Hi, the breast-screening clinics want an automated ultrasound scanner stand, and I'd like you to take it on. Today a sonographer drags a probe over every patient by hand, and no two pictures match. We want a stand fixed to floor and wall beside the couch. Its arm carries a scanning head, which the operator places by hand and which then sweeps its array over the breast by itself. Plan for 150 a year. Each will see about 20 patients a day and a lot of operators in a hurry, so whatever touches skin must be wiped or swapped in seconds, and a dead head must be replaceable on site.

The scanning face has to work from 950 to 1,350 mm above the floor, reach a metre out from the wall, tilt 40 degrees any way, and move with less than 25 N of push. One pass covers at least 130 by 150 mm within 90 seconds. It presses with a set force of up to 67 N, follows the patient's breathing, and never goes over 90 N. On a stop or a power cut it must come off the patient by itself. Put a touchscreen near the head that turns to either side. The base may stand out 450 mm from the wall, skirting boards are up to 20 mm thick, ceilings are 2.3 m, and the whole thing may weigh 110 kg. Supply is 230 V, 150 W. The ultrasound cart parks with its sockets about 0.7 m to the left: a 260-pin one for 192 channels and a 15-pin one for video and control. IEC 60601-1 applies.

It's a premium product, but don't waste money where nobody looks. We have our own turning, milling, welding, sheet-metal and assembly shop, and printers. Foundries, moulders, extruders, forges, spring makers, platers and board houses are all within reach.

# The design

**What the patient and the operator load**

- Pressing level: 67 N upward on the scanning face.
- Pressing at 45° tilt: 67 × sin 45° = 47 N sideways. At 820 mm of reach that is 39 N m on the first pivot, and at 420 mm 20 N m on the second.
- Pressing at the field's edge, 90 mm off the ball's axis: 6 N m on the wrist, and when tilted up to 43 and 24 N m on the two pivots. The tilted head (estimated at 2.3 kg) adds about 2.4 N m.
- No power: the head must rise with nothing driving it.

**Getting the head there**

1. *A vertical lift with two links that swing level.* A spring-balanced pitching arm is the obvious rival. For 400 mm of height a 420 mm link swings ±28°, and at the ends each millimetre down shifts the head 0.5 mm sideways, across the breast. A lift goes straight down, and vertical pivots carry no weight in their turning direction. The links are 400 and 420 mm long, the shoulder stands 160 mm in front of the column's axis, and the lift travels 640 mm.

2. *A counterweight balances the lift.* A self-locking motor screw would stay on the patient in a power cut. A gas spring that varies by a tenth shifts 23 N of the arm's 228 N, more than the surplus that should lift the head off. A steel bar, 24.5 kg with its guides, against 23.3 kg of arm gives a nearly constant 12 N upward. It costs mass, which the 110 kg allow. It runs inside the pillar on two 3 mm ropes. The sheave's pitch diameter is 88 mm, the distance between the two hanging points, so both runs hang plumb.

**Pressing gently and letting go**

3. *The arm's own weight presses.* Each rope holds the carriage through a rod and a spring, together 228 N / 50 mm, or about 4.5 N/mm. With the sheave braked, a lead screw raises the springs' seat and lets weight rest on the breast. 67 N take 15 mm of the 85 mm stroke; the rest is for tissue and mattress to yield. The carriage still floats with breathing. A load washer between the screw's collar and the carriage measures the force, and the motor hangs on a 0.3 mm flexure so that it carries almost none of it.

4. *The lift brake is also the force limit.* It is a 4 N m brake that holds only with current. It slips at 4 / 0.0442, about 90 N, less the 12 N surplus: 78 N on the patient, plus up to 6 N of drag in the seals. When the head tilts, its current is turned down, since the brake feels only the vertical part. Stop key, watchdog or mains loss frees it. Its lead has the only Micro-Fit plug on the column board, for if it were swapped with the pivot brakes' lead, the stop key would no longer free the lift.

**Pivots that cables pass through**

5. *Permanent-magnet brakes on plain pivots.* They hold without current, so the arm can't swing while the head rises. Motors and gears would only resist the operator's hand.

6. *Cables size the bearings.* Switches inside the probe cut 768 elements to 192 channels, so the probe cable is 6 mm thick. It passes each pivot with the arm and host cables through a 22 mm bore, and that leads to a 40 mm spindle in 32008 taper rollers. About 80 N m of arm over 38 mm between load centres is 2.1 kN, little for that size. The elbow's cables loop through an outside hose.

7. *A ball wrist.* Separate hinges would need a brake each; a 40 mm ball locks three axes with one gear motor. An M12 × 1.5 screw presses a sleeve on it with 1.85 kN and holds itself without current. A ring and lug stop the spin after 290°, to spare the cables.

| Axis | Needs | Has |
|---|---|---|
| Shoulder | 43 N m, and 54 N m at the lift brake's limit | 45 N m, too little |
| Elbow | 24 N m, and 30 N m at the lift brake's limit | 30 N m, nothing in hand |
| Ball | 8.4 N m, and 84 N × 90 mm + 2.4 N m = 10 N m at the lift brake's limit | 0.1 × (4.7 kN × 14 mm + 3.2 kN × 15 mm) = 11 N m, with 1.85 kN wedging the ball between lower and upper seat; the friction of 0.1 is to be tested |
| Ball's lock screw | 1.85 kN × 1.2 mm = 2.2 N m | 3 N m |
| Compression | 240 N | 260 N, which 2 kg more counterweight would use up; the stepper must be sized again with it |
| Sweep | 67 N × 0.3 friction = 20 N | 26 N, 45 N peak |
| Lift blocks | 100 N m / 165 mm = 0.6 kN, and 50 N m / 2 / 23 mm = 1.1 kN from twist | 26.5 kN |

The inner link's tube, 84 mm across with 5 mm walls, sees 80 N m / 23,100 mm³ = 3.5 MPa. Cables and casting set its size.

**The head**

8. *A belt sweeps the array 168 mm* on two size 9 rails on the front of an upright 8 mm chassis plate. A lead screw would also do, but must be kept clean and greased above a patient. The probe cable lies flat, 2 × 9 mm, and rolls at 20 mm radius between smooth walls.

9. *A mesh in a clip-on frame touches the patient* and is thrown away. A clear skirt lets the operator see the breast.

**Column, screen and supply**

10. *One extrusion does five jobs:* rail seat, counterweight shaft, wall-bracket seat, casing wings and screw ports. It stands on a 12 mm floor plate and is tied to the wall at 350 and 1,565 mm. The ABS casing is fixed at its foot and slides under shoulder screws higher up, because it grows more than aluminium. Each of the lift's buffers stands on a spacer of 20 mm, its own whole height. Without it, a buffer that gives would take up to 20 mm of the 25 mm finger gap at the slot's end; with it, 45 mm are free when the carriage meets the buffer, and 25 mm even if the buffer is pressed flat.

11. *The screen swings on a bar round the wrist's holder,* 100° each way, and swivels 45° each way with its post.

12. *No mains goes into the arm;* its power cables carry 24 V. A fused inlet feeds an enclosed medical supply in the column. The lift's cables run in a chain of 48 mm radius.

Bought: rails, bearings, brakes, motors, belt, ropes, chain, display, array, supply and fasteners.

**How it is made**

- *Sand casting, A356:* shoulder bracket and both links. Their closed hollow shapes can't be milled, and a pattern suits 150 a year. Seats are machined from each side.
- *Extrusion, 6063:* pillar.
- *Laser, bending and milling:* plates, brackets, chassis, slide, tray.
- *Turning:* 42CrMo4 spindles, stainless ball, bronze seats, sheave.
- *Nylon powder printing:* lids, pod shells, handles, screen housing; undercuts cost nothing and no tools are needed.
- *Thermoforming:* casing halves.
- *Injection moulding:* mesh frames, at 20 patients × 250 days × 150 stands = 750,000 a year; probe shells, for a closed skin that wipes clean; and the cap, whose tool is the hardest to justify.

**Assembly and service**

1. Floor plate, pillar, wall brackets, rail.
2. Lower the counterweight in and park it on its screw; fit head and sheave.
3. Build the carriage with its adjuster, screw it to the rail blocks, then fit stops, strip and electrics.
4. Mount bracket, inner link, outer link, wrist and screen; set each bearing pair by its nut.
5. Build the pod and hang it on the ball's stem.
6. Draw the probe cable through the arm and close the cart's plug round it last. Head and cable so come off as one spare.
7. Close the arm's lids, unpark the weight, trim with 185 g plates, close the casing.

**Check against the brief**

- Height 950–1,350 mm: met, 854–1,494 mm.
- One metre from the wall: met, at least 1,110 mm to the middle of the face with the arm straight out.
- Tilt 40°: met, 45°.
- Push under 25 N: 12 N surplus plus an estimated 6 N of seal drag is 18 N; to be tested.
- Field and time: met, 154 × 168 mm; 90 s need 1.9 mm/s and the drive gives 12.
- 67 N: force range met, strength missed, and to be tested. Mesh frame and pod tray are estimated to bear 77 and 81 N as a lasting load, margins of only 1.15 and 1.2. The lift brake can let through 84 N, more than either bears, so both need thicker sections, to be worked out for more than 90 N before the frame's mould is cut.
- Never over 90 N: 78 N by calculation, 84 N with the seals' drag; to be tested, above all when tilted. A brake 6% above its 4 N m would already reach 90 N, so its current must be set on each stand.
- Comes off by itself: 6 N net upward; to be tested.
- Breathing: not shown. Each millimetre of rise adds 4.5 N, so at 67 N the lift brake slips after 2.4 mm unless the lead screw follows the breath; that control is to be worked out, then tested.
- Wiping and frame change: to be tested.
- Head replaced on site: met, by one screw, one lead and the probe cable, which is drawn through the arm once its lids are off. The lift must stand at its top first, for without the head's 2.3 kg the arm pulls upward with 12 + 23 = 35 N.
- Screen to either side: met, 100° on its bar and 45° on its post each way.
- Base, skirting, ceiling: met, 385 mm out, 25 mm gap, about 2,080 mm to the top of the screen with the lift at its top.
- Mass: met by estimate, 97 kg, which leaves 13 kg for the stronger brakes and the counterweight's growth.
- Supply, 150 W: met by estimate, 3.6 A × 24 V = 86 W for all three brakes, screen and lock motor at once; the stepper runs when pivots and ball are locked. The stronger brakes, the battery's charging and the supply's own losses must fit into the other 64 W.
- Cart at 0.7 m: met for length, as the plugs lie 0.76 m to the left, with slack on the floor. The pin maps of its 260-pin and 15-pin sockets must be had from the cart's maker before the plugs are wired.
- IEC 60601-1: missed until the pivots can be freed in a power cut; the rest is to be tested.
- Cost: not costed.

Weak spots: the shoulder brake has 15% in hand when the breast presses on the middle of the field, and 4% at its edge. If it slips, the head slides across the breast: 84 N × sin 45° × 0.91 m ask 54 N m of the shoulder, and likewise 30 N m of the elbow, so both need stronger brakes, which cost width and mass; how much of each is to be worked out, together with the barrels round them. The counterweight must grow by as much, since 0.6 kg more on the arm would use up the 6 N that lift the head off. The pivots have no hand release; a small battery and a key must free them in a power cut, so that nobody stays pinned by the arm. The battery has to give at least 40 W at 24 V; its charging and its place are to be worked out. The pin maps of the probe's switches and of the tilt sensor must be checked against their data sheets before boards are ordered.

The model below still lacks the stronger brakes, frame and tray, the heavier counterweight with a stepper sized for it, and the battery release. I won't release it until all of them are in, for each one protects the patient or the operator.

design.py (build123d, millimetres) builds the pieces and their assembly, and ends with product, the parts list, where each made piece names the folder of its shop programs. Part 1 of 6:

FILE: design.py
"""Stand of an automated breast ultrasound scanner: column with a balanced lift, two braked pivots, a motor-locked ball joint, a touchscreen, and a pod that sweeps a linear array."""

import math
from collections import namedtuple
from functools import cache

from build123d import *

SHOULDER_OUT, INNER_LENGTH, OUTER_LENGTH, BAR_LENGTH = 160, 400, 420, 168
SHOULDER_Z, ELBOW_RISE, JOINT_GAP, BALL_DROP = 1393, 153, 2, 143
LIFT_DOWN, LIFT_UP = 280, 360
SHOULDER_SWING, ELBOW_SWING, BAR_SWING, SWIVEL_SWING = 90, 150, 100, 45  # to each side
BALL_SPIN, BALL_TILT, SWEEP = 145, 45, 84  # to each side
TILT_FORWARD, TILT_BACK = 5, 15
SHOULDER_ANGLE, ELBOW_ANGLE, BAR_ANGLE, SWIVEL_ANGLE, POD_ANGLE, SWEEP_AT = -57, 57, 35, -7, -77, -38

# ---------------------------------------------------------------- bought units, from their data sheets
# parallel key DIN 6885
KEY_B = 5  # width
KEY_H = 5  # height
KEY_L = 12  # length over the round ends
KEY_CHAMFER = 0.3  # chamfer of the long edges

# lead screw stepper, NEMA 17
STEPPER_S = 42.3  # side of the square flange
STEPPER_L = 48  # body length behind the flange's face
STEPPER_P = 31  # pitch of the four screw holes
STEPPER_HOLE = 3  # tapped screw hole's thread
STEPPER_DEEP = 4.5  # depth of the screw hole
STEPPER_PILOT = 22  # centring boss's diameter
STEPPER_PH = 2  # centring boss's height
STEPPER_D = 8  # screw's outer diameter
STEPPER_SL = 300  # screw's length from the flange's face
STEPPER_FRONT = 8  # front end cap's thickness
STEPPER_REAR = 9  # rear end cap's thickness
STEPPER_CH = 4.5  # chamfer of the four corners
STEPPER_NUT = 22  # nut flange's diameter
STEPPER_NF = 10.4  # nut flange across its two flats
STEPPER_NT = 3.5  # nut flange's thickness
STEPPER_NB = 10.2  # nut barrel's diameter
STEPPER_NL = 15  # nut's whole length
STEPPER_NP = 16  # circle of the nut's four screw holes
STEPPER_NH = 3.5  # nut's screw hole

# gear motor of the ball lock
LOCKER_D = 36  # gearbox diameter
LOCKER_MOTOR = 35.8  # motor diameter
LOCKER_GEAR = 39.5  # gearbox length, longer with each stage
LOCKER_CAN = 57  # motor length behind it
LOCKER_ENC = 14  # encoder's length behind the motor, without its plug
LOCKER_SHAFT = 8  # shaft diameter
LOCKER_FLAT = 7  # shaft thickness at the flat
LOCKER_CUT = 15  # length of the flat
LOCKER_E = 20  # shaft length from the front face
LOCKER_BOSS = 22  # centring boss diameter
LOCKER_BH = 2.5  # centring boss height
LOCKER_PCD = 28  # bolt circle
LOCKER_N = 4  # tapped holes
LOCKER_MS = 3  # thread of the holes
LOCKER_DEEP = 7  # depth of the holes

# thrust ball bearing 51103
THRUST_BORE = 17  # bore of the shaft washer
THRUST_OD = 30  # outside diameter of the housing washer
THRUST_H = 9  # height
THRUST_HB = 18  # bore of the housing washer, clear of the shaft
THRUST_R = 0.3  # smallest corner radius of the washers
THRUST_BALL = 4.762  # ball diameter
THRUST_N = 13  # balls

# taper roller bearing 32008
TAPER_BORE = 40  # bore
TAPER_OD = 68  # outside diameter
TAPER_T = 19  # width in all, back to back
TAPER_B = 19  # width of the inner ring
TAPER_CW = 14.5  # width of the outer ring
TAPER_RI = 1  # inner ring: corner radius at the back, smallest
TAPER_RO = 1.0  # outer ring: corner radius at the back, smallest
TAPER_ROLLER = 6.6  # roller diameter, middle
TAPER_N = 22  # rollers
TAPER_ANGLE = 13.856  # outer raceway from the axis
TAPER_LEAN = 12.358  # roller axis from the shaft's axis
TAPER_APEX = -114.304  # height where the cones meet
TAPER_S = 126.157  # from there to the roller's middle

# disc springs DIN 2093: outside, inside, thickness and height unloaded
SWIVEL_DISC, DISC_FITTED = (20, 10.2, 0.8, 1.35), 1.05  # B 20, and its height at 580 N
LOCK_DISC, LOCK_DISC_FITTED = (28, 14.2, 1.5, 2.15), 1.85  # A 28, and its height at 1.85 kN, as it is drawn

# load washer, thrust bearing F8-16M and threaded collar of the lead screw: bore, outside and height
CELL, SCREW_BEARING, SCREW_COLLAR = (9.6, 25, 7), (8, 16, 5), (8, 18, 9)

# nylon P-clip
P_CLIP_D = 10  # diameter of the bundle that it holds
P_CLIP_W = 10  # width of the band
P_CLIP_T = 1.2  # thickness of the band
P_CLIP_BEND = 1  # inner radius of the upper leg's bend
P_CLIP_HOLE = 4.4  # screw hole
P_CLIP_HX = 13  # from the cable's axis to the screw
P_CLIP_END = 18  # from the cable's axis to the legs' end
P_CLIP_LEGS = 2 * P_CLIP_T + 0.2  # height of both legs

# crimp ring terminal M4
LUG_HOLE = 4.3  # hole in the ring
LUG_B = 8  # ring's outer diameter
LUG_T = 0.75  # ring thickness
LUG_F = 7  # from the stud's axis to the sleeve
LUG_H = 10  # sleeve length
LUG_BARREL = 3.3  # barrel's outer diameter; its bore is BARREL - 2 T
LUG_BARRELL = 4.8  # barrel length
LUG_SLEEVE = 4.3  # sleeve diameter before crimping

# ---------------------------------------------------------------- column
COLUMN_R, COLUMN_TOP, CASING_WALL, CASING_FOOT, CASING_TOP, SEAM = 104, 2000, 3, 13, 1905, 0.4
SCOOP_Y, SCOOP_DRAFT, SCOOP_RAMP, SCOOP_EDGE = -72, 2, 99, 7
SLOT_W, SLOT_FOOT, SLOT_TOP = 38, 1012, 1788
CAP_R, CAP_TOP_R, CAP_FLARE, CAP_WALL, CAP_EDGE = 106.7, 100, 1.2, 2.5, 7
CAP_RIM = [(-110, 1900), (-75, 1873), (-40, 1851), (10, 1843)]
FLOOR_SIDE, FLOOR_T, FLOOR_Y, FLOOR_CORNER, ANCHOR_PITCH, SKIRTING = 360, 12, -61, 30, 290, 25
PILLAR_TOP, PILLAR_W, PILLAR_FRONT, PILLAR_BACK = 1890, 116, 6, 78
PILLAR_WALL, PILLAR_FACE, RAIL_PAD_W, RAIL_PAD_T = 5, 8, 36, 12
SPINE_W, SPINE_FLAT, SPINE_WALL, EAR_D = 68, 99.6, 5, 20
PORTS = [(x, y) for x in (-66, 66) for y in (16, 54)]  # screw ports, M10
CASING_SCREW_ANGLE, FOOT_SCREW_ANGLE, CASING_SCREW_Z = 25, 14.5, (60, 520, 970, 1400, 1800)
CASING_SLOT, SHOULDER_SCREW, SHOULDER_HEAD = (16, 6.5), (5.5, 3.5), (11, 2)
WING_Y, WING_T, WING_PAD = 48, 4, (8, 24)
FOOT_BLOCK_T, FOOT_BLOCK_Y, FOOT_SCREWS = 15, -60, [(-45, -72), (45, -72)]
WALL_Y, WALL_BRACKET_Z, WALL_BRACKET_H, WALL_BRACKET_W, WALL_WEB, WALL_T, WALL_SCREW_PITCH = FLOOR_Y + FLOOR_SIDE / 2 + SKIRTING, (350, 1565), 140, 56, 90, 2, 60
WALL_HOOK_EDGE, WALL_SLOT, NOTCH, NOTCH_CORNER = 11, 13, (WALL_BRACKET_W + 2, WALL_WEB + 14), 7
RAIL_Z, RAIL_L, RAIL_PITCH, RAIL_H, BLOCK_Z, BLOCK_PITCH = 1328, 960, 60, 40, (1205, 1370), 35  # profile rail 25
PLATE_W, PLATE_T, PLATE_FOOT, PLATE_TOP, CHANNEL_W, CHANNEL_DEEP = 96, 15, 1160, 1415, 70, 2.5
PLATE_BACK = PILLAR_FRONT - RAIL_H
STOP_W, STOP_H, STOP_OUT, STOP_SCREW_X, BUFFER_H, BUFFER_AT = 60, 15, 53.5, 10, 20, (-20, 44)
STOP_Z = (PLATE_FOOT - LIFT_DOWN - 2 * BUFFER_H - STOP_H / 2, PLATE_TOP + LIFT_UP + 2 * BUFFER_H + STOP_H / 2)  # each buffer stands on a spacer of its own height
STRIP_W, STRIP_T = 68, 0.8
STAY_Z, STAY_W, STAY_T, STAY_FOOT, STAY_SCREWS = 805, 50, 3, 35, [(-22, -14), (-22, 14)]
WEIGHT_AT, WEIGHT_W, WEIGHT_D, WEIGHT_L, WEIGHT_TOP, SHOE_T, SHOE_PLAY, SHOE_SCREW_X = (0, 46), 100, 50, 620, 1480, 8, 0.4, 35
PARK_AT, PARK_SCREW_L, TRIM, TRIM_T, TRIM_COUNT, TRIM_SCREW_Z = (-40, 1050), 30, (44, 135), 4, 4, (30, 120)
YOKE_AT, ROPE_D, ROPE_OFFSET, ROPE_UNDERCUT, TERMINAL_H = (63, -16), 3, 14, 2.5, 40
SHEAVE_PITCH_R = math.dist(WEIGHT_AT, YOKE_AT) / 2
HEAD_ANGLE = math.degrees(math.atan2(YOKE_AT[1] - WEIGHT_AT[1], YOKE_AT[0] - WEIGHT_AT[0]))
HEAD_AT = ((WEIGHT_AT[0] + YOKE_AT[0]) / 2, (WEIGHT_AT[1] + YOKE_AT[1]) / 2)
HEAD_T, HEAD_WINDOW, HEAD_LEAD_AT = 12, (100, 42), (-88, 0)
CHEEK_W, CHEEK_H, CHEEK_T, CHEEK_GAP, SHEAVE_RISE, CHEEK_SCREW_X, CAP_SCREW_X, CAP_BOSS = 88, 90, 12, 44, 46, 22, 20, 5.5
WAVE_WASHER, WAVE_ROOM, WAVE_BITE = (26.5, 31.5, 0.35), 1.5, 0.15  # behind the bearing that floats
SHEAVE_R, SHEAVE_W, SHEAVE_BORE, BRAKE_KEY_Z = 46, 40, 17, -49
LIFT_BRAKE_D, LIFT_BRAKE_H, LIFT_BRAKE_FLANGE, LIFT_BRAKE_PCD, LIFT_HUB, LIFT_HUB_SCREW_Z = 63, 18, (80, 2), 72, (26, 32), 28
BASE_T, ROD_D, ROD_X, BASE_SCREWS, CELL_SEAT = 12, 10, 21, [(10, -40.2), (28, -40.2)], 1
FLEXURE_T, FLEXURE_ARM, FLEXURE_PAD, FLEXURE_POST_H, SPACER_H = 0.3, 5, 7, 20, 4
YOKE_L, YOKE_W, YOKE_T, SPRING_FITTED, SPRING_FREE, SPRING_D, SPRING_WIRE, FLOAT_DOWN, FLOAT_UP = 62, 34, 12, 87, 137, 15, 1.9, 25, 23
SEAT_Z, SEAT_UP, SEAT_DOWN, SEAT_SENSOR_X, SEAT_PIN = 1288, 85, 9, 42, 4
SENSOR_D, SENSOR_PITCH, SENSOR_L, SENSOR_GAP = 5, 0.5, 22, 0.6
ROD_L, HITCH_L = SEAT_Z + YOKE_T + SEAT_UP - PLATE_FOOT, SPRING_FITTED + YOKE_T + FLOAT_DOWN
TRAY_T, TRAY_FOOT, TRAY_H, TRAY_LEFT, TRAY_RIGHT, TRAY_FLANGE = 3, 110, 420, -58, 88, 44
TRAY_SCREWS = [(x, z) for x in (-42, 42) for z in (10, 410)]
SUPPLY_AT, SUPPLY_HOLES = 320, [(x, z) for x in (-38.5, 38.5) for z in (-58.5, 58.5)]
TRAY_EARTHS, PILLAR_EARTHS, PLATE_EARTH = [(20, 30, 0), (20, 72, 0), (-20, 45, -90)], [(-20, 65, 90), (-45, 620, 90)], (42, 95, -90)  # place and way of each lug
PILLAR_CLIPS, PLATE_CLIPS = [(-44, 690, 0), (-19, 690, 0), (43, 580, 180)], [(42, 42, 180)]  # screw and turn of each cable clip
CHAIN, CHAIN_ROOM, CHAIN_R, CHAIN_Y, CHAIN_Z, LOOP_Z = (15, 37), (10, 30), 48, -47, (735, 985), 540  # the lift's cable chain: outside, inside, radius, and the heights of both ends and the loop
CHAIN_END_L, CHAIN_END_FLOOR, CHAIN_SCREWS = 32, 2.5, [(-8, 20), (8, 20)]
HANGER_T, HANGER_NECK, HANGER_SCREW_Z, CHAIN_BRACKET_T, CHAIN_BRACKET_FOOT, CHAIN_BRACKET_SCREWS = 3, 18, (10, 28), 3, 40, (16, 32)
CHAIN_X = [PLATE_W / 2 + HANGER_T + CHAIN[0] / 2 - k * 2 * CHAIN_R for k in (1, 0)]
INLET_Z, INLET_OUT, INLET_CUT, INLET_WINDOW = 45, 26, (27.5, 47.5), (40, 62)  # IEC 60320 C14
MAIN_BOARD, MAIN_BOARD_HOLES, MAIN_BOARD_AT, BOARD_T, STANDOFF_H, CLINCH_D, CLINCH_H = (110, 120), (102, 112), 150, 1.6, 6, 4.2, 8
MAIN_PLUGS = {"supply": (-24, 51), "lift brake": (-47, 34), "pivot brakes": (-47, 18), "arm": (-47, -24), "seat sensor": (47, 30), "load cell": (47, 12), "stepper": (47, -30)}

# ---------------------------------------------------------------- pivots and links
SHOULDER_D, ELBOW_D, ADAPTER_D, BLEND = 120, 108, 80, 3
BARREL_WALL, LINK_WALL, LID_T = 7, 5, 3
BRACKET_H, SHOULDER_H, ELBOW_LOWER_H, ELBOW_UPPER_H, ADAPTER_FOOT, ADAPTER_TOP = 61, 100, 111, 89, 5, 103
INNER_TUBE_D, INNER_TUBE_Z, INNER_SLOPE, OUTER_TUBE_D, OUTER_TUBE_Z = 84, 39, 9, 68, 41
NECK_W, NECK_H, NECK_Z, NECK_BORE, FOOT_W, FOOT_H, FOOT_T, FOOT_SCREW_PITCH, DRAFT = 30, 40, -31, 18, 100, 110, 16, (80, 88), 1.5
FOOT_BACK = SHOULDER_OUT + PLATE_BACK - PLATE_T
FLOOR, SPINDLE_PILOT, SPINDLE_FLANGE, SPINDLE_FLANGE_T, SPINDLE_PCD, SPINDLE_BORE = 16, 48, 78, 8, 64, 22
CUP_SEAT, CONE_SEAT, CUP_SHOULDER, CUP_SHOULDER_D = TAPER_OD - 0.02, 1, 8, 60
SHIELD_SEAT, SHIELD_T = CONE_SEAT + 2 * TAPER_T + CUP_SHOULDER, 0.3
NUT_SEAT = SHIELD_SEAT + SHIELD_T
BRAKE_SEAT, BRAKE_D, BRAKE_H, BRAKE_PCD, BRAKE_PILOT, NUT_ROOM, BRAKE_SCREW_SEAT = 48, (100, 90), 26, 80, 72, 45, 12
POLE_GAPS, NUT_RECESS, ARMATURE_CHAMFER = ((35.5, 43), (33, 38.5)), (60, 9.3), 6
HUB_D, HUB_FLATS, HUB_SEAT, SPINDLE_END, BRAKE_HUB, BRAKE_BUSH = 30, 28, 57, 83, 47, (32, 34)
CABLE_SLOT, CABLE_SLOT_FOOT = (52, 11, 11, -90, 15), 76  # radius, width, pin, middle and swing
GUARD_T, GUARD_GAP, LINER_GAP, LINER_FOOT, BELL_R, GUARD_WINDOW, GUARD_CHEEK = 1.4, 1, 0.7, 40, 4.5, (40, 70), (14.5, 16.1, 54.4)
ELBOW_GUARD_R, GUARD_POST = 42, (38, 5)
STOP_R, STOP_PIN, STOP_GROOVE, STOP_DEEP, WIPER, WIPER_T = 41.5, 10, 11, 7, (95, 107), JOINT_GAP
SNAP_AT, SNAP_W, SNAP_DEEP, TAB_T, TAB_ARC, TAB_BARB, LID_PLAY = 11, 3, 0.8, 1.3, 14, 0.7, 0.2
PRISE_NOTCH = (8, 4, 1.5)
LID_SCREW_R, BARREL_SEAM = 56.5, (1, 0.6)
HOSE_D, HOSE_ROOT, HOSE_BORE, HOSE_PITCH, HOSE_PORT, HOSE_BACK, HOSE_DROP = 24, 21, 17, 6, (-26.5, -9), 86, 46
LEAD_HOLES, LEAD_D, HOST_LEAD_D, SCREEN_LEAD_D, WRAP_D, SCREEN_BOOT = (70, 93), 6, 5, 9, 16, 30
LEAD_HOLE_D, LEAD_WALL, SCREEN_HOLE_D = 16, 6.5, 11  # the cables' plugs pass these holes
COVER_SCREW_Z, PROBE_PORT = -33, (-10, 20)
GLAND_D, GLAND_H, GLAND_FLATS, GLAND_WAYS = 20, 22, 24, (-3, 3.5)
BIGHT_AT, BIGHT_L, BIGHT_R = (-535, -180), 400, 50  # slack of the probe and host cables on the floor

# ---------------------------------------------------------------- adapter and ball lock, from the ball's centre
BALL_R, STEM_D = 20, 14
HOUSING_D, HOUSING_FOOT, HOUSING_TOP = 55, -9, 72
HOUSING_BORE, HOUSING_THREAD, STEM_END, CROSS_SCREW_Z = 45, 48, -92, -74
SOCKET_NOSE, SOCKET_SEAT, SOCKET_TOP, SOCKET_RIM = 42, -7, -3.5, -8.3
HOLDER_D, HOLDER_FOOT, HOLDER_FLOOR, HOLDER_BORE, HOLDER_SPIGOT, HOLDER_THREAD, HOLDER_TOP = 52, 60, 84, 38, 46, 45, 186
ADAPTER_FLOOR, ADAPTER_BORE, ADAPTER_SCREW_Z, DOG_D = 26, 68, 18, 5.5
HOLDER_SHOULDER = BALL_DROP + ADAPTER_FOOT
THRUST_TOP, COUPLING_Z = 62, (69.5, 76.5)
CLAMP_FOOT, CLAMP_SEAT_TOP, CLAMP_WEB, CLAMP_BORE, CLAMP_POCKET, CLAMP_TOP, GUIDE_R, GUIDE_D = 7.5, 12.5, 22, 13, 34, 43, 19, 4
LOCK_NUT_H, LOCK_LUG, LOCK_LIFT, LOCK_THREAD, HOLDER_NUT = 9, (8, 20), 2, 12, (62, 10)
SPIN_RING_BORE, SPIN_RING_TOP, SPIN_PLAY, SPIN_PIN, BALL_GROOVE_R, BALL_GROOVE_END, BALL_FLAT = 40.4, 4, 0.3, (4, 6), 16, 10, 4
LOCK_SPRING_D, LOCK_SPRING_WIRE, LOCK_SPRING_FREE = 6.3, 0.7, 25

# ---------------------------------------------------------------- screen
BUSH_D, BUSH_L, BUSH_FLANGE, BUSH_FLANGE_T = 57, 18, 62, 1.5
BAR_T, BAR_W = 10, 30
BAR_RELIEF, BAR_RELIEF_EDGE = 21, 5  # room for the screen's cable boot as it swings round the post
SLEEVE_SCREW_R, BAR_STOP_R, BAR_PIN, POST_PIN, TILT_PIN = 34.5, 35, 5, 4, 4
SLEEVE_H = HOLDER_SHOULDER - HOUSING_TOP - 2 * BUSH_FLANGE_T - BAR_T - 0.4
POST_D, POST_H, POST_SPIGOT, POST_FLATS, POST_FLAT_Z, TILT_Z, POST_STOP_R, FRICTION_T, BAR_RECESS = 28, 122, 10, 20.8, 84, 110, 10, 1, 4.5
CLEVIS_W, CLEVIS_LEG, CLEVIS_T, CLEVIS_H, CLEVIS_SCREW_Z, TILT_STOP_R = 30, 35, 3, 44, 14, 14
SCREEN_W, SCREEN_H, SCREEN_CORNER, SCREEN_EDGE, SCREEN_WALL, SCREEN_Z = 204, 218, 22, 5, 2.5, 4
SCREEN_BACK, BACK_DEPTH, BEZEL_DEPTH = 24, 18, 14
WINDOW, WINDOW_UP, DISPLAY, SCREEN_PORT_X = (168, 164), 7, (180, 176, 11), -2
SCREEN_SCREWS = [(x, y) for x in (-60, 60) for y in (-98, 101)]
RIB_T, RIB_H, RIB_X, RIB_Y, PAD_D, PAD_T, PAD_FITTED, SCREEN_PORT_Z = 3, 6, (10, 17), (14, 24), 8, 3, 2, 7

# ---------------------------------------------------------------- pod, from the ball's centre
POD_FRONT, POD_REAR, POD_WAIST, POD_BOTTOM, POD_SPLIT, POD_WALL, POD_END = -32, 81, -133, -173, -150, 2.2, 22
POD_ROWS = [(0, -84), (35, -83), (68, -80), (97, -77)]  # half the body: x, height of its back
HANDLE_PATH = [(97, -8, -67, 14), (98, -34, -73, 14.5), (98, -63, -89, 15), (97, -86, -112, 15), (94, -99, -137, 14), (92, -103, -160, 11)]  # x, y, z, radius
HORN_PATH = [(97, -8, -67, 14), (96, 12, -68, 15), (93, 34, -78, 16), (89, 50, -98, 16)]
HANDLE_BOLT_Y, HANDLE_FOOT, KEY_Y, KEY_TOP = 4, (89, -93), 24, -58
KEY_PANEL, KEY_ROOM = 4, 18.5
HUB_R, HUB_TOP, HUB_FLARE, HUB_FOOT, HUB_SCREW_Z = 18, -59, -87, -142, (-121, -136)
FLEX_Y = 48
POD_LEADS, POD_LEAD_Z = [(22, FLEX_Y), (47, FLEX_Y)], -85
CHASSIS_L, CHASSIS_TOP, CHASSIS_FOOT, CHASSIS_T, TRAY_SCREW_X = 226, -98, -160, 8, (-60, -20, 20, 60)
MINI_RAIL_Z, MINI_RAIL_L, MINI_PITCH, MINI_H, MINI_BLOCK_L, MINI_HOLES, MINI_DEEP = (-110, -150), 200, 20, 10, 28.9, (10, 15), 3  # profile rail 9
BELT_Z, PULLEY_X, PULLEY_R, BELT_Y, BELT_W, BELT_T, BELT_PITCH, SWEEP_MOTOR_PCD = -128.5, 100, 6.1, -5.5, 6, 0.65, 2, 17  # GT2, 20 teeth
SLIDE_T, SLIDE_WAIST, SLIDE_FOOT, TONGUE_TOP, TONGUE_SCREW_Z, CLAMP_SCREW_AT = 5, 14, -188, -169.5, (-176.5, -184.5), (3.5, -128)
POD_BOARD, POD_BOARD_AT, POD_BOARD_HOLES = (70, 54), (-55, -129), (62, 24)
POD_PLUGS = {"feed": (-29, 0), "motor": (-8, -21), "home": (14, -21), "lock key": (14, 21), "stop key": (-14, 21)}
SHELL_SCREWS = [(-70, 62), (70, 62)]
LANE_W, LANE_WALL, LANE_X, LANE_TOP, LANE_CORNER, LOOP_TOP, LOOP_R = 12, 1.5, (-112, 25, 85), (-106, -136), 22, -112, 20  # the probe cable's rolling loop
FLAT_CABLE, BOOT_NECK, BOOT_R, BOOT_REACH = (2, 9), (5, 11), 6, 7.5  # its flat stretch
FIELD_Y = -MINI_H - SLIDE_T / 2
SKIRT, SKIRT_CORNER, SKIRT_WALL, SKIRT_TOP, SKIRT_STEP, SKIRT_FOOT = (204, 176), 8, 3, -153, -168, -268
APRON_W, APRON_FOOT = 156, -200
APRON_SCREW, INSERT_D = (60, -190), 4
FRAME, FRAME_TOP, FRAME_FOOT, CLIP_X, CLIP_W, CLIP_TOP, MESH_T = (211, 183), -248, -271, 55, 8, -232, 0.2
FRAME_EDGE, FRAME_PLAY, FRAME_LEAD_IN, CLIP_ROOT, CLIP_CATCH, CLIP_BARB, CLIP_RAMP, CLIP_SLIT, MOULD_DRAFT = 1, 0.6, (2, 3), -261, -238, 1.1, 40, 1.5, 0.6
PROBE_T, PROBE_L, PROBE_TOP, PROBE_FOOT, PROBE_WALL, PROBE_NOSE = 23, 164, -171, -268, 2.5, 18
ARRAY, ARRAY_FOOT, PROBE_SCREWS = (13, 156, 16), FRAME_FOOT + MESH_T + 0.1, [(y, z) for y in (-73, 73) for z in (-181, -238)]  # 768 elements at 0.2
MUX_BOARD, MUX_BOARD_Z, MUX_BOARD_HOLES = (134, 62), -220.5, (126, 50)
MUX_ROWS, MUX_FLEXES, MUX_PLUG = (-20.2, 0, 20.2), (-30.7, 25.7), 56.5  # the sockets of the array's twelve flex tails, on both faces, and of the probe cable

PITCH = {2: 0.4, 2.5: 0.45, 3: 0.5, 4: 0.7, 5: 0.8, 6: 1, 8: 1.25, 10: 1.5}
FINE = 1.5  # pitch of all fine threads
CLEAR = {2: 2.4, 3: 3.4, 4: 4.5, 5: 5.5, 6: 6.6, 8: 9, 10: 11}
UP, DOWN = (0, 0, 1), (0, 0, -1)
LOW = (Align.CENTER, Align.CENTER, Align.MIN)

# ---------------------------------------------------------------- features that many pieces share
Bore = namedtuple("Bore", "at along d depth thread deep sink reamed pitch", defaults=(0, 0, 0, False, 0))


def tapped(at, along, m, deep, through=False, fine=0):
    pitch = fine or PITCH[m]
    return Bore(at, along, round(m - pitch, 2), deep + (3 + through) * pitch, m, deep + 2 * pitch * through, pitch=fine)


def clear(at, along, m, depth, sunk=False):
    return Bore(at, along, CLEAR[m], depth + 1, sink=round(2.24 * m, 2) * sunk)


def reamed(at, along, d, depth):
    return Bore(at, along, d, depth, reamed=True)


def pinned(at, along, d, depth):
    """For a hardened dowel that has to stay put: reamed 0.03 under its size."""
    return reamed(at, along, round(d - 0.03, 2), depth)


def polar(r, angle):
    return r * math.cos(math.radians(angle)), r * math.sin(math.radians(angle))


def circle_of(r, count, start=0):
    return [polar(r, start + 360 * k / count) for k in range(count)]


def grid(a, b):
    return [(x * a / 2, y * b / 2) for x in (-1, 1) for y in (-1, 1)]


def facing(at, out):
    return Plane(origin=at, z_dir=out).location


def section(points):
    """A face in the XZ plane through (r, z) points; a third number is the radius of the arc that ends there, positive anticlockwise."""
    edges = []
    for a, b in zip(points, points[1:] + points[:1]):
        p, q = Vector(a[0], 0, a[1]), Vector(b[0], 0, b[1])
        if len(b) > 2:
            rise = abs(b[2]) - math.sqrt(b[2] ** 2 - (q - p).length ** 2 / 4)
            edges.append(Edge.make_three_point_arc(p, (p + q) / 2 + Vector(q.Z - p.Z, 0, p.X - q.X).normalized() * math.copysign(rise, b[2]), q))
        elif (q - p).length > 1e-6:
            edges.append(Edge.make_line(p, q))
    return Face(Wire(edges))


def backward(points):
    return [(*p[:2], -q[2]) if len(q) > 2 else p[:2] for p, q in zip(points, points[1:] + [()])][::-1]


def lathe_section(outside, inside=None):
    """outside and inside both run upward; without inside the piece is solid."""
    inside = inside or [(0, outside[0][1]), (0, outside[-1][1])]
    return section(outside + backward(inside))


def disc(d, z0, z1, at=(0, 0), mode=Mode.ADD):
    with Locations((*at, min(z0, z1))):
        Cylinder(d / 2, abs(z1 - z0), align=LOW, mode=mode)


def block(x, y, z, mode=Mode.ADD):
    with Locations((sum(x) / 2, sum(y) / 2, sum(z) / 2)):
        Box(abs(x[1] - x[0]), abs(y[1] - y[0]), abs(z[1] - z[0]), mode=mode)


def drill(bores):
    """Cuts holes with their drill points, threads (plain, at the major diameter) and countersinks."""
    tools = []
    for b in bores:
        r, mouth = b.d / 2, (b.thread or b.d) / 2
        wall = [(b.sink / 2, -0.5), (b.sink / 2, 0), (mouth, b.sink / 2 - mouth)] if b.sink else [(mouth, -0.5)]
        wall += [(mouth, b.deep), (r, b.deep)] if b.thread else []
        face = section([(0, -0.5), *wall, (r, b.depth), (0, b.depth + 0.6 * r)])
        tools.append(Solid.revolve(face, 360, Axis.Z).moved(facing(b.at, b.along)))
    add(tools, mode=Mode.SUBTRACT)


def groove(r0, r1, z0, z1, at=(0, 0)):
    add(Solid.revolve(section([(r0, z0), (r1, z0), (r1, z1), (r0, z1)]), 360, Axis.Z).moved(Pos(*at)), mode=Mode.SUBTRACT)


def stop_swing(r, width, pin, swing):
    """Half the arc of a groove in which a pin goes so far to each side."""
    return swing - math.degrees((width - pin) / 2 / r)


def stop_groove(r, width, pin, middle, swing):
    half = stop_swing(r, width, pin, swing)
    with BuildSketch() as sketch:
        SlotArc(Edge.make_three_point_arc(*(polar(r, middle + a) for a in (-half, 0, half))), width)
    return sketch.sketch


# ================================================================ column
HEAD = Pos(*HEAD_AT, PILLAR_TOP + HEAD_T) * Rot(0, 0, HEAD_ANGLE)
ROPES = [polar(side * ROPE_OFFSET, HEAD_ANGLE + 90) for side in (-1, 1)]
SHEAVE_BEARINGS = [HEAD * Rot(0, 0, turn) * Pos(0, -CHEEK_GAP / 2, SHEAVE_RISE) * Rot(90, 0, 0) for turn in (0, 180)]
CHEEKS = [at * Pos(0, 0, room) for at, room in zip(SHEAVE_BEARINGS, (0, WAVE_ROOM))]
CHEEK_SCREWS = [tuple((c * Pos(x, 0, CHEEK_T / 2)).position)[:2] for c in CHEEKS for x in (-CHEEK_SCREW_X, CHEEK_SCREW_X)]
CAP_SCREWS = [tuple((c * Pos(CAP_SCREW_X, 0, CHEEK_T / 2)).position)[:2] for c in CHEEKS]
HEAD_PORTS = [PORTS[0], PORTS[1], PORTS[3]]
RAIL_HOLES = [RAIL_PITCH * (k + 0.5) - RAIL_L / 2 for k in range(RAIL_L // RAIL_PITCH)]
PILLAR_L, CASING_IN = PILLAR_TOP - FLOOR_T, COLUMN_R - CASING_WALL
FOOT_SCREW_Z = FLOOR_T + FOOT_BLOCK_T / 2


def casing_screws(side):
    """Direction and height of the screws of one casing half: up its side, where a straight driver clears the wall, and one at the foot in front."""
    return [(90 - side * (90 - CASING_SCREW_ANGLE), z) for z in CASING_SCREW_Z] + [(-90 + side * FOOT_SCREW_ANGLE, FOOT_SCREW_Z + 2)]


FLOOR_HOLES = [*(clear((x, y, 0), UP, 10, FLOOR_T, sunk=True) for x, y in PORTS), *(tapped((x, y, FLOOR_T), DOWN, 6, FLOOR_T, True) for x, y in FOOT_SCREWS)]


def make_floor_plate():
    with BuildPart() as plate:
        with BuildSketch():
            with Locations((0, FLOOR_Y)):
                RectangleRounded(FLOOR_SIDE, FLOOR_SIDE, FLOOR_CORNER)
                with Locations(*grid(ANCHOR_PITCH, ANCHOR_PITCH)):
                    Circle(7, mode=Mode.SUBTRACT)  # M12 floor anchors
        extrude(amount=FLOOR_T)
        drill(FLOOR_HOLES)
    return plate.part


def pillar_section():
    middle, depth = (PILLAR_FRONT + PILLAR_BACK) / 2, PILLAR_BACK - PILLAR_FRONT
    with BuildSketch() as duct:
        Circle(CASING_IN - SPINE_WALL - 1)
        with Locations((0, PILLAR_BACK + 8)):
            Rectangle(SPINE_W - 2 * SPINE_WALL, 16, mode=Mode.INTERSECT)
    with BuildSketch() as wings:  # they take the casing's screws
        with Locations((PILLAR_W / 2 - 1, WING_Y)):
            Rectangle(PILLAR_W / 2, WING_T, align=(Align.MIN, Align.CENTER))
        with Locations(Rot(0, 0, CASING_SCREW_ANGLE) * Pos(CASING_IN, 0)):
            Rectangle(2 * WING_PAD[0], WING_PAD[1])
        Circle(CASING_IN, mode=Mode.INTERSECT)
        mirror(about=Plane.YZ)
    with BuildSketch() as sketch:
        Circle(CASING_IN)
        with Locations((0, (middle + SPINE_FLAT) / 2)):
            Rectangle(SPINE_W, SPINE_FLAT - middle, mode=Mode.INTERSECT)
        with Locations((0, middle)):
            RectangleRounded(PILLAR_W, depth, 3)
        with Locations(*[(math.copysign(abs(x) - 2, x), y) for x, y in PORTS]):
            RectangleRounded(EAR_D + 2, EAR_D - 2, 7)
        add(wings.sketch)
        with Locations((0, middle + (PILLAR_FACE - PILLAR_WALL) / 2)):
            RectangleRounded(PILLAR_W - 2 * PILLAR_WALL, depth - PILLAR_FACE - PILLAR_WALL, 2, mode=Mode.SUBTRACT)
        with Locations((0, PILLAR_FRONT + RAIL_PAD_T / 2)):
            RectangleRounded(RAIL_PAD_W, RAIL_PAD_T, 2)
        add(duct.sketch, mode=Mode.SUBTRACT)
        with Locations(*PORTS):
            Circle((10 - PITCH[10]) / 2, mode=Mode.SUBTRACT)
    return sketch.sketch


PILLAR_HOLES = [
    *(tapped((x, y, 0), UP, 10, 27) for x, y in PORTS),
    *(tapped((x, y, PILLAR_L), DOWN, 10, 22) for x, y in HEAD_PORTS),
    *(tapped((0, PILLAR_FRONT, RAIL_Z + z - FLOOR_T), (0, 1, 0), 6, RAIL_PAD_T, True) for z in RAIL_HOLES),
    *(tapped((x, PILLAR_FRONT, z - FLOOR_T), (0, 1, 0), 6, RAIL_PAD_T, True) for x in (-STOP_SCREW_X, STOP_SCREW_X) for z in STOP_Z),
    *(tapped((x, PILLAR_FRONT, TRAY_FOOT + z - FLOOR_T), (0, 1, 0), 4, PILLAR_FACE, True) for x, z in TRAY_SCREWS),
    *(tapped((x, PILLAR_FRONT, z - FLOOR_T), (0, 1, 0), 4, PILLAR_FACE, True) for x, z, _ in PILLAR_EARTHS + PILLAR_CLIPS),
    *(tapped((x, PILLAR_FRONT, STAY_Z + z - FLOOR_T), (0, 1, 0), 4, RAIL_PAD_T, True) for z, x in STAY_SCREWS),
    *(tapped((CHAIN_X[0] + CHAIN[0] / 2 + x, PILLAR_FRONT, CHAIN_Z[0] + CHAIN_END_L / 2 - FLOOR_T), (0, 1, 0), 4, RAIL_PAD_T, True) for x in CHAIN_BRACKET_SCREWS),
    *(tapped((0, SPINE_FLAT, z + s * WALL_SCREW_PITCH / 2 - FLOOR_T), (0, -1, 0), 5, 6, True) for z in WALL_BRACKET_Z for s in (-1, 1)),
    *(tapped((*polar(CASING_IN, a), z - FLOOR_T), (*polar(-1, a), 0), 4, WING_PAD[0], True) for side in (-1, 1) for a, z in casing_screws(side)[:-1]),
    tapped((PARK_AT[0], PILLAR_FRONT, PARK_AT[1] - FLOOR_T), (0, 1, 0), 8, PILLAR_FACE, True),
]


def make_pillar():
    outline = pillar_section()
    with BuildPart() as pillar:
        extrude(outline, amount=PILLAR_L)
        drill(PILLAR_HOLES)
    return pillar.part


def make_wall_bracket():
    rise, half = WALL_Y - SPINE_FLAT, WALL_WEB / 2
    with BuildPart() as bracket:
        with BuildSketch():
            Polygon((0, 0), (half, 0), (half, rise - WALL_T), (WALL_BRACKET_H / 2, rise - WALL_T), (WALL_BRACKET_H / 2, rise), (half - WALL_T, rise), (half - WALL_T, WALL_T), (0, WALL_T), align=None)
            for corner, radius in (((half, 0), 2 * WALL_T), ((half - WALL_T, WALL_T), WALL_T), ((half, rise - WALL_T), WALL_T), ((half - WALL_T, rise), 2 * WALL_T)):
                fillet(vertices().sort_by_distance(corner)[0], radius)
            mirror(about=Plane.YZ)
        extrude(amount=WALL_BRACKET_W / 2, both=True)
        drill([clear((s * WALL_SCREW_PITCH / 2, 0, 0), (0, 1, 0), 5, WALL_T) for s in (-1, 1)])
        with BuildSketch(Plane.XZ.offset(-rise)):  # for M6 hexagon wall screws, turned from the side; shims take up a wall that is out of plumb
            with Locations(*grid(WALL_BRACKET_H - 2 * WALL_HOOK_EDGE, WALL_BRACKET_W - 2 * WALL_HOOK_EDGE)):
                SlotOverall(WALL_SLOT, CLEAR[6], rotation=90)
        extrude(amount=WALL_T, mode=Mode.SUBTRACT)
    return bracket.part


@cache
def casing_body(inset, z0, z1):
    """The right side of the column, so far inside its skin: round, with the scoop in front."""
    y, depth = SCOOP_Y + inset, COLUMN_R + SCOOP_Y
    radius = (SCOOP_RAMP ** 2 + depth ** 2) / (2 * depth) + inset
    with BuildPart() as body:
        disc(2 * (COLUMN_R - inset), z0, z1)
        with BuildSketch(Plane.YZ.rotated((0, 0, SCOOP_DRAFT))):
            with Locations((y - radius, (SLOT_FOOT + SLOT_TOP) / 2)):
                SlotCenterToCenter(SLOT_TOP - SLOT_FOOT, 2 * radius, rotation=90)
        extrude(amount=2 * COLUMN_R, both=True, mode=Mode.SUBTRACT)
        rim = [e for e in body.edges() if z0 + 100 < e.center().Z < z1 - 10 and e.center().Y < -50 and abs(math.hypot(*tuple(e @ 0.5)[:2]) - COLUMN_R + inset) < 0.1]
        fillet(rim, SCOOP_EDGE - inset)
    return body.part


def casing_holes(side):
    """Each half is screwed tight at its foot only."""
    return [clear((*polar(COLUMN_R, a), z), (*polar(-1, a), 0), 4, CASING_WALL) for a, z in casing_screws(side) if z <= CASING_SCREW_Z[0]]


def casing_slides(side):
    """Higher up it slides under shoulder screws: ABS grows 0.12 mm a degree more than the pillar, and the slots give 5 mm each way."""
    return [Plane((*polar(CASING_IN, a), z), x_dir=UP, z_dir=(*polar(1, a), 0)) for a, z in casing_screws(side) if z > CASING_SCREW_Z[0]]


def make_casing(side):
    outside, inside = casing_body(0, CASING_FOOT, CASING_TOP), casing_body(CASING_WALL, CASING_FOOT - 1, CASING_TOP + 1)
    with BuildPart() as casing:
        add(outside)
        add(inside, mode=Mode.SUBTRACT)
        split(bisect_by=Plane.YZ.offset(SEAM))
        with BuildSketch(Plane.XZ):
            with Locations((0, (SLOT_FOOT + SLOT_TOP) / 2)):
                SlotOverall(SLOT_TOP - SLOT_FOOT, SLOT_W, rotation=90)
        extrude(amount=COLUMN_R, mode=Mode.SUBTRACT)
        with BuildSketch(Plane.XZ):  # for the wall brackets
            with Locations(*[(0, z) for z in WALL_BRACKET_Z]):
                RectangleRounded(*NOTCH, NOTCH_CORNER)
        extrude(amount=-COLUMN_R - 1, mode=Mode.SUBTRACT)
        if side > 0:
            with BuildSketch(Plane.YZ):  # for the mains inlet
                with Locations((PILLAR_FRONT - INLET_OUT, TRAY_FOOT + INLET_Z)):
                    RectangleRounded(*INLET_WINDOW, NOTCH_CORNER)
            extrude(amount=COLUMN_R + 1, mode=Mode.SUBTRACT)
        else:
            mirror(about=Plane.YZ, mode=Mode.REPLACE)
        with BuildSketch(*[plane.offset(-1) for plane in casing_slides(side)]):
            SlotOverall(*CASING_SLOT)
        extrude(amount=CASING_WALL + 2, mode=Mode.SUBTRACT)
        drill(casing_holes(side))
    return casing.part


def make_left_casing():
    return make_casing(-1)


def make_right_casing():
    return make_casing(1)


FOOT_BLOCK_HOLES = [
    *(clear((x, y, FOOT_BLOCK_T), DOWN, 6, FOOT_BLOCK_T) for x, y in FOOT_SCREWS),
    *(tapped((*polar(CASING_IN, a), z - FLOOR_T), (*polar(-1, a), 0), 4, 10) for a, z in (casing_screws(side)[-1] for side in (-1, 1))),
]


def make_casing_foot():
    with BuildPart() as foot:
        with BuildSketch() as sketch:
            Circle(CASING_IN)
            with Locations((0, FOOT_BLOCK_Y)):
                Rectangle(130, 50, align=(Align.CENTER, Align.MAX), mode=Mode.INTERSECT)
            fillet(sketch.vertices(), 4)
        extrude(amount=FOOT_BLOCK_T)
        drill(FOOT_BLOCK_HOLES)
    return foot.part


STAY_R = CASING_IN - 0.2


def make_casing_stay():
    """An angle on the pillar; both halves of the casing lean on its tip when they are pushed from the front."""
    reach = PILLAR_FRONT + STAY_R
    with BuildPart() as stay:
        with BuildSketch(Plane.XZ):
            Polygon((-STAY_FOOT, 0), (0, 0), (0, reach + 1), (-STAY_T, reach + 1), (-STAY_T, STAY_T), (-STAY_FOOT, STAY_T), align=None)
            fillet(vertices().sort_by_distance((0, 0))[0], 2 * STAY_T)
            fillet(vertices().sort_by_distance((-STAY_T, STAY_T))[0], STAY_T)
        extrude(amount=STAY_W / 2, both=True)
        with BuildSketch(Plane.YZ):
            with Locations((0, PILLAR_FRONT)):
                Circle(STAY_R)
        extrude(amount=2 * STAY_FOOT, both=True, mode=Mode.INTERSECT)
        drill([clear((*at, STAY_T), DOWN, 4, STAY_T) for at in STAY_SCREWS])
    return stay.part


def under_rim(half):
    """All that lies below the cap's rim, so far to each side."""
    foot = CAP_RIM[-1][1]
    with BuildPart() as below:
        with BuildSketch(Plane.YZ):
            with BuildLine():
                Spline(*CAP_RIM, tangents=[(1, -0.8), (1, 0)])
                Polyline(CAP_RIM[-1], (half, foot), (half, foot - 30), (-half, foot - 30), (-half, CAP_RIM[0][1]), CAP_RIM[0])
            make_face()
        extrude(amount=half, both=True)
    return below.part


def cap_wall(inset):
    """The cap's side, so far inside its skin: drafted over the casing, then leaning in to a rounded top."""
    foot, rise, lean = CAP_RIM[-1][1] - 1, COLUMN_TOP - CASING_TOP, CAP_R - CAP_TOP_R
    with BuildPart() as body:
        revolve(lathe_section([(CAP_R - inset + CAP_FLARE, foot), (CAP_R - inset, CASING_TOP), (CAP_TOP_R - inset, COLUMN_TOP - inset, 0.7 * rise ** 2 / lean)]), Axis.Z)
        fillet(body.edges().filter_by(GeomType.CIRCLE).sort_by(Axis.Z)[-1], CAP_EDGE - inset)
    return body.part


def make_cap():
    outside, room, below = cap_wall(0), cap_wall(CAP_WALL), under_rim(CAP_R + 30)
    with BuildPart() as cap:
        add(outside)
        add([room, below], mode=Mode.SUBTRACT)
        with Locations(*[(*at, COLUMN_TOP - CAP_WALL) for at in CAP_SCREWS]):
            Cone(4.5, 6, CAP_BOSS, align=(Align.CENTER, Align.CENTER, Align.MAX))
        fillet(cap.edges().filter_by(GeomType.CIRCLE).filter_by(lambda e: abs(e.radius - 6) < 0.01), 1)
        drill([clear((*at, COLUMN_TOP), DOWN, 4, CAP_WALL + CAP_BOSS, sunk=True) for at in CAP_SCREWS])
    return cap.part


HEAD_HOLES = [*(clear((*at, HEAD_T), DOWN, 10, HEAD_T) for at in HEAD_PORTS), *(clear((*at, 0), UP, 6, HEAD_T, sunk=True) for at in CHEEK_SCREWS)]


def make_head_plate():
    with BuildPart() as plate:
        with BuildSketch():
            Circle(CASING_IN - 0.3)
            with Locations(HEAD_AT):
                RectangleRounded(*HEAD_WINDOW, 6, rotation=HEAD_ANGLE, mode=Mode.SUBTRACT)
            with Locations(HEAD_LEAD_AT):
                Circle(6, mode=Mode.SUBTRACT)  # the brake's lead
        extrude(amount=HEAD_T)
        drill(HEAD_HOLES)
    return plate.part


SHEAVE_BEARING = (15, 32, 9)  # 6002
CHEEK_BORE = 27
LIFT_BRAKE_SCREWS = circle_of(LIFT_BRAKE_PCD / 2, 4)
CHEEK_FACE_HOLES = [tapped((*at, 0), UP, 4, CHEEK_T, True) for at in LIFT_BRAKE_SCREWS]
CHEEK_EDGE_HOLES = [*(tapped((x, -SHEAVE_RISE, CHEEK_T / 2), (0, 1, 0), 6, 15) for x in (-CHEEK_SCREW_X, CHEEK_SCREW_X)), tapped((CAP_SCREW_X, CHEEK_H - SHEAVE_RISE, CHEEK_T / 2), (0, -1, 0), 4, 10)]


def make_cheek():
    """It stands on a milled foot, from which the seat is bored. The bearing at the brake locates the shaft; the other slides in its seat."""
    with BuildPart() as cheek:
        with BuildSketch() as sketch:
            with Locations((0, CHEEK_H / 2 - SHEAVE_RISE)):
                Rectangle(CHEEK_W, CHEEK_H)
            fillet(sketch.vertices().group_by(Axis.Y)[-1], 15)
            Circle(CHEEK_BORE / 2, mode=Mode.SUBTRACT)
        extrude(amount=CHEEK_T)
        disc(CHEEK_SEAT, 0, SHEAVE_BEARING[2], mode=Mode.SUBTRACT)
        chamfer(cheek.edges().filter_by(GeomType.CIRCLE).group_by(Axis.Z)[0].sort_by(SortBy.RADIUS)[-1], 0.5)
        drill(CHEEK_FACE_HOLES + CHEEK_EDGE_HOLES)
    return cheek.part


def ends(r, z0, z1, c=0.5):
    """A plain diameter with both ends chamfered; a negative c gives a bore's lead-ins."""
    return [(r - c, z0), (r, z0 + abs(c)), (r, z1 - abs(c)), (r - c, z1)]

SHEAVE = ends(SHEAVE_R, -SHEAVE_W / 2, SHEAVE_W / 2), ends(SHEAVE_BORE / 2, -SHEAVE_W / 2, SHEAVE_W / 2, -0.5)
KEY_OUT = SHEAVE_BORE / 2 + 2.3


def make_sheave():
    with BuildPart() as sheave:
        revolve(lathe_section(*SHEAVE), Axis.Z)
        with BuildSketch(Plane.XZ):
            with Locations(*[(SHEAVE_PITCH_R + 3, z) for z in (-ROPE_OFFSET, ROPE_OFFSET)]):
                SlotCenterToCenter(6, ROPE_D)
        revolve(axis=Axis.Z, mode=Mode.SUBTRACT)
        for z in (-ROPE_OFFSET, ROPE_OFFSET):  # undercut, so that the ropes grip to 110 N, more than the brake holds
            groove(SHEAVE_PITCH_R - ROPE_D, SHEAVE_PITCH_R, z - ROPE_UNDERCUT / 2, z + ROPE_UNDERCUT / 2)
        block((0, KEY_OUT), (-KEY_B / 2, KEY_B / 2), (-SHEAVE_W, SHEAVE_W), Mode.SUBTRACT)
    return sheave.part


SHAFT_END, SHAFT_STEP, SHAFT_NOSE, SHAFT_SEAT = -CHEEK_GAP / 2 - CHEEK_T - LIFT_HUB[1], -35, 32, SHEAVE_BORE / 2 + 0.015
JOURNAL, CHEEK_SEAT = SHEAVE_BEARING[0] / 2 + 0.005, SHEAVE_BEARING[1] + 0.02
SHEAVE_SHAFT = [(6.48, SHAFT_END), (6.98, SHAFT_END + 0.5), (6.98, SHAFT_STEP - 0.5), (JOURNAL, SHAFT_STEP), (JOURNAL, -CHEEK_GAP / 2), (SHAFT_SEAT - 0.3, -CHEEK_GAP / 2), (SHAFT_SEAT, -CHEEK_GAP / 2 + 0.3),
                (SHAFT_SEAT, CHEEK_GAP / 2 - 0.3), (SHAFT_SEAT - 0.3, CHEEK_GAP / 2), (JOURNAL, CHEEK_GAP / 2), (JOURNAL, SHAFT_NOSE - 0.5), (JOURNAL - 0.5, SHAFT_NOSE)]
KEY_SEATS = [(SHEAVE_BORE / 2 - 3, 0), (4, BRAKE_KEY_Z)]  # floor and middle of the DIN 6885 keyways


def make_sheave_shaft():
    with BuildPart() as shaft:
        revolve(lathe_section(SHEAVE_SHAFT), Axis.Z)
        for floor, z in KEY_SEATS:
            with BuildSketch(Plane.YZ.offset(floor)):
                with Locations((0, z)):
                    SlotOverall(KEY_L, KEY_B, rotation=90)
            extrude(amount=KEY_B, mode=Mode.SUBTRACT)
    return shaft.part


WEIGHT_HOLES = [*(tapped((*at, WEIGHT_L), DOWN, 6, 15) for at in ROPES), *(tapped((x, 0, z), way, 6, 12) for x in (-SHOE_SCREW_X, SHOE_SCREW_X) for z, way in ((0, UP), (WEIGHT_L, DOWN)))]
PARK_HOLE = Bore((PARK_AT[0], -WEIGHT_D / 2, PARK_AT[1] - WEIGHT_TOP + WEIGHT_L), (0, 1, 0), CLEAR[8], 12)  # the parking screw is run in here whenever the arm is off, and for transport


def make_counterweight():
    """With its shoes 24.5 kg, against 23.3 kg of arm, cables and chain; the bar is weighed, and its lower end is sawn to suit."""
    with BuildPart() as weight:
        Box(WEIGHT_W, WEIGHT_D, WEIGHT_L, align=LOW)
        drill([*WEIGHT_HOLES, PARK_HOLE])
    return weight.part


def make_guide_shoe():
    front, back = PILLAR_FRONT + PILLAR_FACE + SHOE_PLAY - WEIGHT_AT[1], PILLAR_BACK - PILLAR_WALL - SHOE_PLAY - WEIGHT_AT[1]
    with BuildPart() as shoe:
        with BuildSketch():
            with Locations((0, (front + back) / 2)):
                RectangleRounded(PILLAR_W - 2 * (PILLAR_WALL + SHOE_PLAY), back - front, 4)
            with Locations((0, front)):
                RectangleRounded(RAIL_PAD_W + 4, 2 * (RAIL_PAD_T - PILLAR_FACE + 1.5), 3, mode=Mode.SUBTRACT)
            RectangleRounded(36, 36, 6, mode=Mode.SUBTRACT)
            with Locations((-SHOE_SCREW_X, 0), (SHOE_SCREW_X, 0)):
                Circle(CLEAR[6] / 2, mode=Mode.SUBTRACT)
        extrude(amount=SHOE_T)
    return shoe.part


STOP_HOLES = [*(clear((x, 0, STOP_OUT), DOWN, 6, STOP_OUT) for x in (-STOP_SCREW_X, STOP_SCREW_X)), tapped((BUFFER_AT[0], STOP_H / 2, BUFFER_AT[1]), (0, -1, 0), 4, STOP_H, True)]


def make_lift_stop():
    with BuildPart() as stop:
        Box(STOP_W, STOP_H, STOP_OUT, align=LOW)
        drill(STOP_HOLES)
    return stop.part


BUFFER_SPACER = [(1.6, -9), (2, -8.6), (2, -1.5), (1.4, -1.5), (1.4, 0), *ends(7.5, 0, BUFFER_H)]  # M4 stud with its relief
BUFFER_SPACER_HOLES = [tapped((0, 0, BUFFER_H), DOWN, 4, 11)]


def make_buffer_spacer():
    """As high as its buffer, so that the finger gap at the slot's end lasts even if the buffer is pressed flat."""
    with BuildPart() as spacer:
        revolve(lathe_section(BUFFER_SPACER), Axis.Z)
        drill(BUFFER_SPACER_HOLES)
    return spacer.part


def make_slot_strip():
    length = STOP_Z[1] - STOP_Z[0]
    with BuildPart() as strip:
        with BuildSketch():
            RectangleRounded(STRIP_W, length + 20, 3)
            with Locations(*grid(2 * STOP_SCREW_X, length)):
                Circle(CLEAR[6] / 2, mode=Mode.SUBTRACT)
        extrude(amount=STRIP_T)
    return strip.part


PLATE_H, BLOCK_SCREW_SEAT, BLOCK_SCREW_HEAD = PLATE_TOP - PLATE_FOOT, 6, 11
BLOCK_SCREWS = [(x, z - PLATE_FOOT + y) for z in BLOCK_Z for x, y in grid(BLOCK_PITCH, BLOCK_PITCH)]
BRACKET_SCREWS = [(x, SHOULDER_Z - JOINT_GAP + NECK_Z - PLATE_FOOT + y) for x, y in grid(*FOOT_SCREW_PITCH)]
SEAT_SENSOR_AT = (SEAT_SENSOR_X, SEAT_Z + YOKE_T / 2 - PLATE_FOOT)
SEAT_PIN_AT = (SEAT_SENSOR_X, SEAT_Z - SEAT_DOWN - SEAT_PIN / 2 - PLATE_FOOT)
PLATE_FACE_HOLES = [*(clear((*at, PLATE_T), DOWN, 6, PLATE_T) for at in BLOCK_SCREWS), *(tapped((*at, PLATE_T), DOWN, 8, PLATE_T, True) for at in BRACKET_SCREWS),
                    *(tapped((x, y, PLATE_T), DOWN, 4, 10) for x, y, _ in (PLATE_EARTH, *PLATE_CLIPS)),
                    tapped((*SEAT_SENSOR_AT, PLATE_T), DOWN, SENSOR_D, PLATE_T, True, SENSOR_PITCH), pinned((*SEAT_PIN_AT, PLATE_T), DOWN, SEAT_PIN, PLATE_T + 2)]
PLATE_EDGE_HOLES = [tapped((x, 0, PLATE_BACK - y), (0, 1, 0), 5, 15) for x, y in BASE_SCREWS]
TRIM_HOLES = [tapped((-PLATE_W / 2, z, PLATE_T / 2), (1, 0, 0), 5, 12) for z in TRIM_SCREW_Z]
HANGER_HOLES = [tapped((PLATE_W / 2, z, PLATE_T / 2), (-1, 0, 0), 4, 10) for z in HANGER_SCREW_Z]


def make_carriage_plate():
    """Its foot is milled square to its back, for the base that carries the adjuster's guide rods is screwed to it."""
    with BuildPart() as plate:
        with BuildSketch() as sketch:
            Rectangle(PLATE_W, PLATE_H, align=(Align.CENTER, Align.MIN))
            fillet(sketch.vertices().group_by(Axis.Y)[-1], 3)
        extrude(amount=PLATE_T)
        block((-CHANNEL_W / 2, CHANNEL_W / 2), (0, PLATE_H), (PLATE_T - CHANNEL_DEEP, PLATE_T), Mode.SUBTRACT)  # the slot strip runs here
        for at in BLOCK_SCREWS:
            disc(BLOCK_SCREW_HEAD, BLOCK_SCREW_SEAT, PLATE_T, at, Mode.SUBTRACT)
        drill(PLATE_FACE_HOLES + PLATE_EDGE_HOLES + TRIM_HOLES + HANGER_HOLES)
    return plate.part


def make_trim_plate():
    """185 g; none to eight of them take out the scatter of the castings, 0.74 kg each way."""
    with BuildPart() as plate:
        with BuildSketch():
            with Locations((PLATE_T / 2 - TRIM[0] / 2, sum(TRIM_SCREW_Z) / 2)):
                RectangleRounded(*TRIM, 3)
            with Locations(*[(0, z) for z in TRIM_SCREW_Z]):
                Circle(CLEAR[5] / 2, mode=Mode.SUBTRACT)
        extrude(amount=TRIM_T)
    return plate.part


CHAIN_BRACKET_HOLES = [tapped((0, z - CHAIN_END_L / 2, PILLAR_FRONT - CHAIN_Y + y), (1, 0, 0), 3, CHAIN_BRACKET_T, True) for y, z in CHAIN_SCREWS]


def make_chain_bracket():
    """An angle on the pillar for the fixed end of the cable chain."""
    t, reach = CHAIN_BRACKET_T, PILLAR_FRONT - CHAIN_Y + CHAIN[1] / 2
    with BuildPart() as bracket:
        with BuildSketch(Plane.XZ):
            Polygon((0, 0), (CHAIN_BRACKET_FOOT, 0), (CHAIN_BRACKET_FOOT, t), (t, t), (t, reach), (0, reach), align=None)
            fillet(vertices().sort_by_distance((0, 0))[0], 2 * t)
            fillet(vertices().sort_by_distance((t, t))[0], t)
        extrude(amount=CHAIN_END_L / 2, both=True)
        drill([*CHAIN_BRACKET_HOLES, *(clear((x, 0, t), DOWN, 4, t) for x in CHAIN_BRACKET_SCREWS)])
    return bracket.part


HANGER_CHAIN_HOLES = [tapped((CHAIN_Y + y, CHAIN_Z[1] - PLATE_FOOT + z, HANGER_T), DOWN, 3, HANGER_T, True) for y, z in CHAIN_SCREWS]


def make_chain_hanger():
    """On the carriage plate's edge; it reaches down in front of the adjuster and its motor to the moving end of the cable chain."""
    front, back, foot, top = CHAIN_Y - CHAIN[1] / 2, CHAIN_Y + CHAIN[1] / 2, CHAIN_Z[1] - PLATE_FOOT, HANGER_SCREW_Z[1] + 7
    neck, pad = front + HANGER_NECK, foot + CHAIN_END_L
    with BuildPart() as hanger:
        with BuildSketch() as sketch:
            Polygon((front, foot), (back, foot), (back, pad), (neck, pad + 20), (neck, 1), (PLATE_BACK, 1), (PLATE_BACK, top), (PLATE_BACK - PLATE_T, top), (PLATE_BACK - PLATE_T, 16), (front, 1), align=None)
            fillet(sketch.vertices(), 2)
            with Locations(*[(PLATE_BACK - PLATE_T / 2, z) for z in HANGER_SCREW_Z]):
                Circle(CLEAR[4] / 2, mode=Mode.SUBTRACT)
        extrude(amount=HANGER_T)
        drill(HANGER_CHAIN_HOLES)
    return hanger.part


BASE_SCREW_AT = [(x - YOKE_AT[0], y - YOKE_AT[1]) for x, y in BASE_SCREWS]
FLEXURE_POSTS, MOTOR_POSTS = grid(STEPPER_P, STEPPER_P)[1:3], grid(STEPPER_P, STEPPER_P)[::3]
BASE_HOLES = [*(clear((*at, 0), UP, 5, BASE_T, sunk=True) for at in BASE_SCREW_AT), *(clear((x, 0, 0), UP, 6, BASE_T, sunk=True) for x in (-ROD_X, ROD_X)),
              *(clear((*at, BASE_T), DOWN, 3, BASE_T, sunk=True) for at in FLEXURE_POSTS)]


def make_adjuster_base():
    with BuildPart() as base:
        with BuildSketch() as sketch:
            Polygon((-62, -30), (16, -30), (31, -14), (31, 20), (-40, 20), (-40, -8), (-62, -8), align=None)
            fillet(sketch.vertices(), 3)
            Circle(6, mode=Mode.SUBTRACT)  # the lead screw's way
        extrude(amount=BASE_T)
        disc(CELL[1] + 0.2, 0, CELL_SEAT, mode=Mode.SUBTRACT)
        drill(BASE_HOLES)
    return base.part
